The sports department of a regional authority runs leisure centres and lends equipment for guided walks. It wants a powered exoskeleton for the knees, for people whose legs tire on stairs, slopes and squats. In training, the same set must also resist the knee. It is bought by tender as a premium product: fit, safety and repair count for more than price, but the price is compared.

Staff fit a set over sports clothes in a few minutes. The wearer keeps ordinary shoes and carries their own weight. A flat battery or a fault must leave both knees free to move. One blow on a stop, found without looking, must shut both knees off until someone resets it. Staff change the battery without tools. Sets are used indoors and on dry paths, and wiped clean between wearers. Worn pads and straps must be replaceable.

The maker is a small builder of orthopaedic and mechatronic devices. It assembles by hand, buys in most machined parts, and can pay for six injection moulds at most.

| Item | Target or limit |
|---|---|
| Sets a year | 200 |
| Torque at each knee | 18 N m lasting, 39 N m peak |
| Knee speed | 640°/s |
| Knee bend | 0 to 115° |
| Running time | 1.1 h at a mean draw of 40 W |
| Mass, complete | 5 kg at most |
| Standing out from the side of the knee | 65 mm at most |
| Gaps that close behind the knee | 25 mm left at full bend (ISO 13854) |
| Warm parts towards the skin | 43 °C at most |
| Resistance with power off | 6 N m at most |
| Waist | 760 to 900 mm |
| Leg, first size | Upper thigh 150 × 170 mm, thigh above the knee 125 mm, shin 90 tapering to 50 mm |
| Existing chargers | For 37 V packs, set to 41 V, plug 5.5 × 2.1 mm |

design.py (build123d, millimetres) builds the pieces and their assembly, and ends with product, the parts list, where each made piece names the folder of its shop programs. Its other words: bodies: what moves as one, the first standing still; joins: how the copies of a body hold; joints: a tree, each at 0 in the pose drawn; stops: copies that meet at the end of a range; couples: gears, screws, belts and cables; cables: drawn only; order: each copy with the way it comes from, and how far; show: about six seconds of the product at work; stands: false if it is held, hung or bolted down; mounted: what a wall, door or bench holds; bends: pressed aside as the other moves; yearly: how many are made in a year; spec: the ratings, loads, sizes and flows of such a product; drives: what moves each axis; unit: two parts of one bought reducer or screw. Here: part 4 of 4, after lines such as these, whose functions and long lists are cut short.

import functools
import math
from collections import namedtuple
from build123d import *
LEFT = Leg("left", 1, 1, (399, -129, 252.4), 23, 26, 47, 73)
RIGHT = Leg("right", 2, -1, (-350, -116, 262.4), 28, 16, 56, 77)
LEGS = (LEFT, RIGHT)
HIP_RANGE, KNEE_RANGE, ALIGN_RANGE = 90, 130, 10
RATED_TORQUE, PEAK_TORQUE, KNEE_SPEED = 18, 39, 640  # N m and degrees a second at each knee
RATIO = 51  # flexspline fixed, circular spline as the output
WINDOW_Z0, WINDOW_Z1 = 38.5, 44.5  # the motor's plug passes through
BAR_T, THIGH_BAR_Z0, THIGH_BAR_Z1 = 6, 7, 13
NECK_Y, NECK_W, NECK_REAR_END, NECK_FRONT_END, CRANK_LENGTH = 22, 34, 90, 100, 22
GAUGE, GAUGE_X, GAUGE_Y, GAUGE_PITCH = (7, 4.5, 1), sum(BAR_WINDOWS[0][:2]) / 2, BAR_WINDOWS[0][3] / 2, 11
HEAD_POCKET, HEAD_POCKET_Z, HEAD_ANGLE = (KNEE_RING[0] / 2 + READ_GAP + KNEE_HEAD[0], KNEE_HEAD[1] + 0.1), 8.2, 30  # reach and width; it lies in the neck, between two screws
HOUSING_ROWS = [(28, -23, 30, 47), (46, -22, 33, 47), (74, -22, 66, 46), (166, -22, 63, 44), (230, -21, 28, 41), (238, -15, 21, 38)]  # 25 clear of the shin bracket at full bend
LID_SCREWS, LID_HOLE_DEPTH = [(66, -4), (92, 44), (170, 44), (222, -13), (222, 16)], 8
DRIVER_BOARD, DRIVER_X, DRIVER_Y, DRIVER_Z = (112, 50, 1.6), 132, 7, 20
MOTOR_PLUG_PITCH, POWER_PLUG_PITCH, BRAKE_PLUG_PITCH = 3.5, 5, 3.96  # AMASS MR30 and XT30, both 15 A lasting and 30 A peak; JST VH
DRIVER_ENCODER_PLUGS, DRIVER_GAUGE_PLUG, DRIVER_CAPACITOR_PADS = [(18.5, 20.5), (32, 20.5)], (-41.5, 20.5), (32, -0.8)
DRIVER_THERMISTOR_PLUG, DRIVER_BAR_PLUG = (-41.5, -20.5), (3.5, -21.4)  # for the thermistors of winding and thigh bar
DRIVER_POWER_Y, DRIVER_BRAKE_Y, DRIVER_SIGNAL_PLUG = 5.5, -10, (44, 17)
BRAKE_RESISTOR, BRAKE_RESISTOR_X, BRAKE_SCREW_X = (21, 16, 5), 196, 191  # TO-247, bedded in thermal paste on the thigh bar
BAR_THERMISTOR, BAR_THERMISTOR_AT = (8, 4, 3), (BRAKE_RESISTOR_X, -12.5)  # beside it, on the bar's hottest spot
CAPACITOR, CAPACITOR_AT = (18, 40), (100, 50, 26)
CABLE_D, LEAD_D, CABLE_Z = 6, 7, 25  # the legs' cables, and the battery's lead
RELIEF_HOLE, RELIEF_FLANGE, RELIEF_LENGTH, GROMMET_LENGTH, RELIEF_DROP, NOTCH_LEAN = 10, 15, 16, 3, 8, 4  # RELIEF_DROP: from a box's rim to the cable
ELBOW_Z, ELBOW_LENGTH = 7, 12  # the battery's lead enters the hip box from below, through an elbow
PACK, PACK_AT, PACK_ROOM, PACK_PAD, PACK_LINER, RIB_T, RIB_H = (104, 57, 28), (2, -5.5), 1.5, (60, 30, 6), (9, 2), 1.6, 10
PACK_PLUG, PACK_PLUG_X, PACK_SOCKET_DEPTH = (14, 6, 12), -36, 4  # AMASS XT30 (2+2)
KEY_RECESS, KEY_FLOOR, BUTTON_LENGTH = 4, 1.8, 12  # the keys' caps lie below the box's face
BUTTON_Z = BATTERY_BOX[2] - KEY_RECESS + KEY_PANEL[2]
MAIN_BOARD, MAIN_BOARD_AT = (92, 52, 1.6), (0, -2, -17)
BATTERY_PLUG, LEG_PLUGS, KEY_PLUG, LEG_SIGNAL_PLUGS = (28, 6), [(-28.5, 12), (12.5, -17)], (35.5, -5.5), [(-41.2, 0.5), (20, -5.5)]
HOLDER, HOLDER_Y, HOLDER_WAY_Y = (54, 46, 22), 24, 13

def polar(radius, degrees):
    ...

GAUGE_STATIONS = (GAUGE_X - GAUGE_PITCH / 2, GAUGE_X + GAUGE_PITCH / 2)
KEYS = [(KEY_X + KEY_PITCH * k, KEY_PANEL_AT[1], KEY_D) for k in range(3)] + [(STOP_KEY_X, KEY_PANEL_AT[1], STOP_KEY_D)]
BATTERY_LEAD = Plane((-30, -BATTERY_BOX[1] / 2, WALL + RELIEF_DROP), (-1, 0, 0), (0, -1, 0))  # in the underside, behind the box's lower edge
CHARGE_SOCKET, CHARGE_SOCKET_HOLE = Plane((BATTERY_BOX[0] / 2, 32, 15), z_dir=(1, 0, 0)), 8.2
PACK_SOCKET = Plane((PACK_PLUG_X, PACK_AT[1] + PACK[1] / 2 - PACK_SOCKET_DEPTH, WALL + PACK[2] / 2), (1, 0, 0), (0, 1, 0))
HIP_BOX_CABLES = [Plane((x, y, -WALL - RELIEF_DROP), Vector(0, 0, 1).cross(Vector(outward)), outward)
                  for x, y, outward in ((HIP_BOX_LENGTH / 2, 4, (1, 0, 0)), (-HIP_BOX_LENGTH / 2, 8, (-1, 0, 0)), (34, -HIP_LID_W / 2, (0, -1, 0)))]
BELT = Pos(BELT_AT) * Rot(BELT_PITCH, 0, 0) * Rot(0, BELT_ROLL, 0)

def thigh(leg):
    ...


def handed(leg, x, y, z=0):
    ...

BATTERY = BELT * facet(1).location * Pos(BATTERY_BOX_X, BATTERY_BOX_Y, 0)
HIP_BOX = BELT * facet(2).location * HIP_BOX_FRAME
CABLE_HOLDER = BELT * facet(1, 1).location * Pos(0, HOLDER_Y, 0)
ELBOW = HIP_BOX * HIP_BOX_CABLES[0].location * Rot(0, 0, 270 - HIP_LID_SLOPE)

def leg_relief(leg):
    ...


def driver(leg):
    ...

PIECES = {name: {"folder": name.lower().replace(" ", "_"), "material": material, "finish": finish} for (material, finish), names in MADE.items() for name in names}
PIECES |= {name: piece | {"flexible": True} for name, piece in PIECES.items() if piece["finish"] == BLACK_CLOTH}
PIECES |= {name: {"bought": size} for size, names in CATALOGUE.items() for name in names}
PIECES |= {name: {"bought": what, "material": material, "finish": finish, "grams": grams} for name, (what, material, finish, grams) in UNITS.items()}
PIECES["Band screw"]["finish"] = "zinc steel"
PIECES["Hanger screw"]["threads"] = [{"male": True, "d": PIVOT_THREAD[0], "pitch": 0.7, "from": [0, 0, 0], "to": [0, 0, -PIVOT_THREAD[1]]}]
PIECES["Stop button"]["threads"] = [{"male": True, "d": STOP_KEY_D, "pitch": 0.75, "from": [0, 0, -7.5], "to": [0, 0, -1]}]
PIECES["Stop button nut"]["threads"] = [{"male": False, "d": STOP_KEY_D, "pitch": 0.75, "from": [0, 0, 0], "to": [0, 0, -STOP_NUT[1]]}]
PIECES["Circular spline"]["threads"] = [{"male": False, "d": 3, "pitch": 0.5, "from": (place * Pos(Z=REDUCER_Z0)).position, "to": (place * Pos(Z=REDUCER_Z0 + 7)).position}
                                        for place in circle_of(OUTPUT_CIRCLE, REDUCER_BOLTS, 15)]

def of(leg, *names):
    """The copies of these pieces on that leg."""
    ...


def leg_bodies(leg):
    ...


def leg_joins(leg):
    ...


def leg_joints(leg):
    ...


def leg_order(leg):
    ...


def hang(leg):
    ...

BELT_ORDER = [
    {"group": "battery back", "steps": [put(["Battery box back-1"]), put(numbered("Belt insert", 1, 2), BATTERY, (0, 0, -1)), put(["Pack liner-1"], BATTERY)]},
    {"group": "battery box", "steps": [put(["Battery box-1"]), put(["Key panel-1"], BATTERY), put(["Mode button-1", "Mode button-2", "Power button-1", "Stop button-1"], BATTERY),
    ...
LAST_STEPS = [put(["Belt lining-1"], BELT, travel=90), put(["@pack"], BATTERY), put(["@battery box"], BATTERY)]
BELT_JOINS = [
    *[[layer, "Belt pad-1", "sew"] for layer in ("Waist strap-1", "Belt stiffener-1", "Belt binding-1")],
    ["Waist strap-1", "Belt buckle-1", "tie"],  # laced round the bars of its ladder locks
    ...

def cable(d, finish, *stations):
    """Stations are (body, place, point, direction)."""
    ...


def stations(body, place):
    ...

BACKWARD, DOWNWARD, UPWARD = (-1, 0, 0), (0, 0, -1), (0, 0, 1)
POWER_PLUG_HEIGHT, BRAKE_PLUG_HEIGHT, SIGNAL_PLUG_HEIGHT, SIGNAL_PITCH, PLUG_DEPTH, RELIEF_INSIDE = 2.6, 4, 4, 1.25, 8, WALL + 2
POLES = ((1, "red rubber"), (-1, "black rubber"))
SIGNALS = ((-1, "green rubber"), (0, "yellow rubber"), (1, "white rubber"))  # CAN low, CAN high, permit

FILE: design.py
def leg_cables(leg):
    here, board = stations(f"{leg.name} thigh", thigh(leg)), stations(f"{leg.name} thigh", driver(leg) * Pos(Z=DRIVER_BOARD[2]))
    half, sheath, window, aside = DRIVER_BOARD[0] / 2, HOUSING_ROWS[-1][0] - RELIEF_INSIDE, (WINDOW_Z0 + WINDOW_Z1) / 2, leg.hand * DRIVER_Y
    (motor_plug, knee_plug), (can_x, can_y, can_z), (pad_x, pad_y) = DRIVER_ENCODER_PLUGS, CAPACITOR_AT, DRIVER_CAPACITOR_PADS
    resistor_x, resistor_z = BRAKE_RESISTOR_X + BRAKE_RESISTOR[0] / 2, THIGH_BAR_Z1 + BRAKE_RESISTOR[2] / 2
    neck, past_boss, head, (probe_x, probe_y, _) = leg.hand * NECK_Y, leg.hand * (LID_SCREWS[0][1] + 11), polar(HEAD_POCKET[0], leg.hand * HEAD_ANGLE), handed(leg, *BAR_THERMISTOR_AT).position

    def into_plug(plug, way, across=0.0):
        """Over an upright plug along X, and down into it."""
        return board(plug[0] - way * 8, plug[1] + across, 13, (way, 0, 0)), board(plug[0], plug[1] + across, SIGNAL_PLUG_HEIGHT, DOWNWARD)

    return [
        *[cable(2, colour, here(31, y, window), here(50, y, window), here(66, y / 3 + past_boss, 32, (1, 0, -1)), *(board(x - half, pin * MOTOR_PLUG_PITCH, POWER_PLUG_HEIGHT) for x in (0, PLUG_DEPTH)))
          for y, pin, colour in ((-8.5, -1, "red rubber"), (-6, 0, "yellow rubber"), (7, 1, "blue rubber"))],
        *[cable(0.8, "white rubber", here(31, y, window), here(50, y, window), here(66, y + 3 + past_boss, window - 1), *into_plug(DRIVER_THERMISTOR_PLUG, 1, y + 3)) for y in (-3.5, -2.5)],
        cable(1.2, "grey rubber", here(20, 0, 45), here(31, 0, 44.6, (1, 0, -0.2)), here(44, 0, window), here(66, past_boss + 2, window), here(86, aside + 6, 40), *into_plug(motor_plug, 1)),
        cable(1.2, "grey rubber", here(head.X, head.Y, 10, (1, -0.1 * leg.hand, 0)), here(53, neck, 10), here(59, neck, 16, (0, 0, 1)), here(68, neck, 29, (0.8, 0, 1)), here(84, aside + 12, 38),
              board(motor_plug[0] - 10, 14, 16), *into_plug(knee_plug, 1)),
        *[cable(1, "white rubber", here(x, neck + side * (GAUGE_Y - GAUGE[2]), 10, (-0.2, -side, 0)), here(x - 4, neck + side * 2, 15, (-0.2, -0.3 * side, 1)),
                here(70 + 2 * k, neck + side, 30, (0.3, 0, 1)), here(78 + k, (neck + aside + DRIVER_GAUGE_PLUG[1]) / 2 + side, 37), *into_plug(DRIVER_GAUGE_PLUG, 1, side * (0.5 + k))[1:])
          for k, x in enumerate(GAUGE_STATIONS) for side in (1, -1)],
        *[cable(0.8, "white rubber", here(probe_x, probe_y + side * 0.5, THIGH_BAR_Z1 + BAR_THERMISTOR[2], UPWARD), here(probe_x - 12, probe_y + side * 0.5, 36, BACKWARD),
                *into_plug(DRIVER_BAR_PLUG, -1, side * 0.5)) for side in (1, -1)],
        *[cable(1.6, colour, here(can_x + CAPACITOR[1], leg.hand * (can_y - side * 3.75), can_z), board(pad_x - side * 2.3 - 6, leg.hand * 28, 12, (0.3, -leg.hand, 0.2)),
                board(pad_x - side * 2.3, pad_y + leg.hand * 9, 11, (0, -leg.hand, -0.2)), board(pad_x - side * 2.3, pad_y, 0, DOWNWARD)) for side, colour in POLES],
        *[cable(1.4, colour, here(resistor_x, side * 5.4, resistor_z), here(resistor_x + 6, side * 3.5 + (aside + DRIVER_BRAKE_Y) / 2, resistor_z + 5.5, (0, (aside + DRIVER_BRAKE_Y) / 20, 1)),
                *(board(half + x, DRIVER_BRAKE_Y + side * BRAKE_PLUG_PITCH / 2, BRAKE_PLUG_HEIGHT, BACKWARD) for x in (12, -PLUG_DEPTH))) for side, colour in POLES],
        *[cable(1.8, colour, here(sheath, side, CABLE_Z - 0.8, BACKWARD), *(board(half + x, DRIVER_POWER_Y + side * POWER_PLUG_PITCH / 2, POWER_PLUG_HEIGHT, BACKWARD) for x in (8, -PLUG_DEPTH)))
          for side, colour in POLES],
        *[cable(1, colour, here(sheath, k * 1.1, CABLE_Z + 1.2, BACKWARD), here(sheath - 20, k * 1.1 + 4, 32, (-1, 0.3, 0.2)), *into_plug(DRIVER_SIGNAL_PLUG, -1, k * 1.1)) for k, colour in SIGNALS],
    ]


def through_relief(body, place, length, outward):
    """The stations at both ends of a strain relief or grommet."""
    here, direction = stations(body, place), UPWARD if outward else DOWNWARD
    return [here(0, 0, z, direction) for z in (-RELIEF_INSIDE, length)[::direction[2]]]


def belt_cables():
    belt, battery, holder, main = (stations("belt", place) for place in (BELT, BATTERY, CABLE_HOLDER, HIP_BOX * Pos(MAIN_BOARD_AT)))
    elbow, (to_left, to_right) = stations("belt", ELBOW), (HIP_BOX * plane.location for plane in HIP_BOX_CABLES[1:])
    left_end, right_end = (through_relief(f"{leg.name} thigh", leg_relief(leg), RELIEF_LENGTH, False) for leg in LEGS)
    (lead_x, lead_y, lead_z), (socket_x, socket_y, socket_z) = BATTERY_LEAD.origin + Vector(0, RELIEF_INSIDE), CHARGE_SOCKET.origin
    inlet, left, right = (plane.offset(-RELIEF_INSIDE).origin - Vector(MAIN_BOARD_AT) for plane in HIP_BOX_CABLES)
    power, signal, (left_plug, right_plug), (left_signal, right_signal) = MAIN_BOARD[2] + POWER_PLUG_HEIGHT, MAIN_BOARD[2] + SIGNAL_PLUG_HEIGHT, LEG_PLUGS, LEG_SIGNAL_PLUGS
    (plug_x, plug_y, plug_z), beside_pack, southward = PACK_SOCKET.offset(PACK_PLUG[2]).origin, PACK_AT[0] - PACK[0] / 2 - 3.5, (0, -1, 0)

    def round_pack(aside, z):
        """From the room over the pack, down its side, along under it and into the lead."""
        return (battery(beside_pack - aside, plug_y - 10, z, southward), battery(beside_pack - aside, lead_y + 7, z, southward), battery(beside_pack + 7, lead_y + 1.2 - aside, z),
                battery(lead_x - aside, lead_y, lead_z + (z - plug_z) / 3, (0.6, -1, -0.3)))

    return [
        # The battery's lead is 130 long and loops round behind the box's corner; it bends to R27 on the wearer and to R22 when the belt lies flat
        cable(LEAD_D, "black rubber", *through_relief("belt", BATTERY * BATTERY_LEAD.location, GROMMET_LENGTH, True), belt(-143, -19, -80, (-0.45, 0.9, 0)), belt(-158, 13, -57, (-0.2, 0.45, 0.9)),
              *(elbow(x, 0, ELBOW_Z, BACKWARD) for x in (ELBOW_LENGTH, 0))),
        # The legs' cables are cut for standing, and bow out behind the hips in a squat: the right has 305 between its reliefs and needs up to 250, the left 345 from its holder and needs 295
        cable(CABLE_D, "black rubber", *through_relief("belt", to_right, RELIEF_LENGTH, True), belt(-185, 92, -87, (0.4, 0.6, -0.7)), belt(-161, 127, -163, (-0.1, -0.3, -1)),
              belt(-181, 80, -191, (-0.5, -0.9, 0)), *right_end),
        cable(CABLE_D, "black rubber", *through_relief("belt", to_left, RELIEF_LENGTH, True), belt(-70, 150, -4, (1, -0.4, 0)), belt(10, 113, 10, (1, 0, 0.1)), belt(62, 112, 18, (1, 0, 0.1)),
              belt(111, 83, 27, (0.42, -0.9, 0.1)), belt(138, 24, 35, (0.4, -0.9, 0.05)), holder(HOLDER[0] / 2, HOLDER_WAY_Y, 9, BACKWARD), holder(2, -10, 9, (0, -1, 0)),
              holder(2, -HOLDER[1] / 2, 9, (0, -1, 0)), belt(143, -20, -37, (0.5, 0.9, 0)), belt(207, 59, -34, (0.85, 0.4, -0.35)), belt(257, 51, -77, (0.4, -0.55, -0.75)), *left_end),
        *[cable(2, colour, *(battery(plug_x - 2.5 + side * 2.5, y, plug_z, (0, 1, 0)) for y in (PACK_SOCKET.origin.Y, plug_y)), battery(plug_x - 10, plug_y + 5 + side * 1.2, plug_z, BACKWARD),
                *round_pack(side * 1.1, plug_z)) for side, colour in POLES],
        *[cable(1.2, colour, battery(socket_x - 13, socket_y, socket_z + side * 1.5, BACKWARD), battery(plug_x + 12, plug_y + 5, plug_z + side, BACKWARD),
                battery(plug_x + 4.5, plug_y, plug_z + side, southward)) for side, colour in POLES],
        *[cable(0.7, colour, battery(x + side * 1.5, y + 2 * n - 1, BUTTON_Z - BUTTON_LENGTH, DOWNWARD), battery(x - 9, y + side * 0.4 + 1.6 * n, plug_z + 4.6 - 0.7 * k, BACKWARD),
                battery(plug_x - 6, y + side * 0.4 + 1.6 * n, plug_z + 7 - k, BACKWARD), *round_pack(side * 0.4 + 1.6 * n - 0.8, plug_z + 7 - k))
          for k, (x, y, _) in enumerate(KEYS) for n in (0, 1) for side, colour in POLES],
        *[cable(2, colour, main(inlet.X, inlet.Y + side * 1.2, inlet.Z, BACKWARD),
                *(main(BATTERY_PLUG[0] + x, BATTERY_PLUG[1] + side * POWER_PLUG_PITCH / 2, power, BACKWARD) for x in (7, -PLUG_DEPTH))) for side, colour in POLES],
        cable(2, "grey rubber", main(inlet.X, inlet.Y - 1, inlet.Z + 1.5, BACKWARD), main(KEY_PLUG[0] + 5, KEY_PLUG[1] + 5, 12.5, (-1, -1, 0)), main(*KEY_PLUG, signal, DOWNWARD)),
        *[cable(1.8, colour, main(left.X, left.Y + side, left.Z), *(main(left_plug[0] + x, left_plug[1] + side * POWER_PLUG_PITCH / 2, power) for x in (-7, PLUG_DEPTH))) for side, colour in POLES],
        *[cable(1, colour, main(left.X, left.Y + k * 1.1, left.Z + 1.6), main(left_signal[0] - 2 + k * SIGNAL_PITCH, left_signal[1] + 5, 12, (0.5, -1, 0)),
                main(left_signal[0] + k * SIGNAL_PITCH, left_signal[1], signal, DOWNWARD)) for k, colour in SIGNALS],
        *[cable(1.8, colour, main(right.X - side, right.Y, right.Z, (0, 1, 0)), *(main(right_plug[0] + x, right_plug[1] - side * POWER_PLUG_PITCH / 2, power, BACKWARD) for x in (7, -PLUG_DEPTH)))
          for side, colour in POLES],
        *[cable(1, colour, main(right.X + k * 1.1, right.Y, right.Z + 1.6, (0, 1, 0)), main(right_signal[0] + 4 + k * SIGNAL_PITCH, right_signal[1] - 6, 12, (-0.7, 1, 0)),
                main(right_signal[0] + k * SIGNAL_PITCH, right_signal[1], signal, DOWNWARD)) for k, colour in SIGNALS],
    ]


def squat(knee, hip, seconds):
    """Both knees at that bend from straight, and both thighs so far from plumb."""
    return {"move": {name: value for leg in LEGS for name, value in ((f"{leg.name} knee", knee - leg.bend), (f"{leg.name} hip", leg.pitch - hip))}, "seconds": seconds}


product = {
    "name": "Powered knee exoskeleton",
    "yearly": 200,
    "pieces": PIECES,
    "bodies": {"belt": ["Belt pad-1"], **leg_bodies(LEFT), **leg_bodies(RIGHT)},
    "joins": BELT_JOINS + leg_joins(LEFT) + leg_joins(RIGHT),
    "joints": leg_joints(LEFT) + leg_joints(RIGHT),
    "stops": [stop for leg in LEGS for stop in (
        *[{"joint": f"{leg.name} knee", "at": end, "between": of(leg, "Shank bar", "Thigh bar")} for end in (-leg.bend, KNEE_RANGE - leg.bend)],
        *[{"joint": f"{leg.name} shank alignment", "at": side * leg.hand * ALIGN_RANGE, "between": of(leg, piece, "Shank bar")} for side, piece in ((1, "Hinge link"), (-1, "Shin bracket"))])],
    "bends": [[buffer, *of(leg, "Thigh bar")] for leg in LEGS for buffer in of(leg, "Stop buffer")],
    "couples": [{"follows": f"{leg.name} rotor", "drive": f"{leg.name} knee", "ratio": RATIO, "between": of(leg, "Wave generator", "Circular spline"), "unit": True} for leg in LEGS],
    "drives": [{"joint": f"{leg.name} knee", "by": of(leg, "Knee motor stator", "Knee motor rotor"), "rated": RATED_TORQUE, "peak": PEAK_TORQUE, "speed": KNEE_SPEED, "brake": False} for leg in LEGS],
    # Rails. Battery: 37 V (42 V full) from the pack, through XT30 plugs and 1.5 mm2 cores to a 15 A fuse; charged at 1.5 A through the charge socket and the pack's protection board,
    #   or outside the box, to 41 V, so that the pack has room for what the knees generate.
    #   Motor supply: the battery's voltage behind the main board's switch. Each knee takes 7.3 A at rated torque and full speed, and 16 A for tenths of a second, where its driver limits it; the main board caps the sum of both at 30 A.
    #   The 2200 uF at each driver are charged through 33 ohm (1.3 A) before the switch closes. What the pack can't take, each driver's chopper burns in its brake resistor: 147 W at most, for moments.
    #   A capacitor across the switch's gates keeps it open while the pack is plugged in, and the stop button's line is pulled up to 3.3 V.
    #   Main board: 3.3 V, 0.4 A from the battery. Each driver: 12 V, 0.1 A for the gates, and from it 3.3 V, 0.15 A for controller, encoders, gauges and CAN.
    # Each knee motor: the bridge of its driver board, three 1.3 mm2 leads and an MR30 plug; at 0.067 N m an ampere (rms) and 75% in the reducer, 7 A give the rated torque
    #   and 16 A the peak, and the motor's own voltage at full speed is 31 V. Its winding, the bridge and the thigh bar beside the brake resistor have a thermistor each;
    #   the driver lowers both driving and braking torque so that the bar stays under 43 C.
    #   Motor and knee encoder: that board's two SPI plugs, a six-core lead each. The driver brakes the knee to 40 degrees a second (0.03 J) before either buffer; if it fails to, the metal shoulder ends the move.
    # Torque gauges: two bridges on the driver's amplifying converter, a three-core lead to each gauge. Inertial sensors lie on the main board and both drivers.
    # Each leg's cable has two 1 mm2 cores, a CAN pair and a permit core. There is no brake: without power the wearer turns each knee against the reducer's drag, about 5 N m,
    #   and the 0.13 kg m2 that its rotor reflects.
    # Buttons: thin cores in the battery's lead, to the main board's key plug. The power button enables the 3.3 V converter; the lamps show mode and charge, and a buzzer warns of a low pack.
    #   The stop button's first contact opens the gate circuits of switch and precharge; its second drops the permit core, which shuts both bridges off without a controller.
    "cables": belt_cables() + leg_cables(LEFT) + leg_cables(RIGHT),
    "order": leg_order(LEFT) + leg_order(RIGHT) + BELT_ORDER + hang(LEFT) + hang(RIGHT) + LAST_STEPS,
    "show": [squat(30, 30, 1.5), squat(100, 56, 1.8), squat(30, 30, 1.5), {"move": {f"{leg.name} {joint}": 0 for leg in LEGS for joint in ("knee", "hip")}, "seconds": 1.2}],
    "stands": False,
    "mounted": ["Belt pad-1"],  # the wearer carries the belt, and takes the knees' torque at band, upper cuff and shin shell
    "spec": {"grams": 4700, "volts": 37, "watts": 40, "run_hours": 1.1, "loads": [{"joint": f"{leg.name} knee", "newton_metres": PEAK_TORQUE} for leg in LEGS]},
}
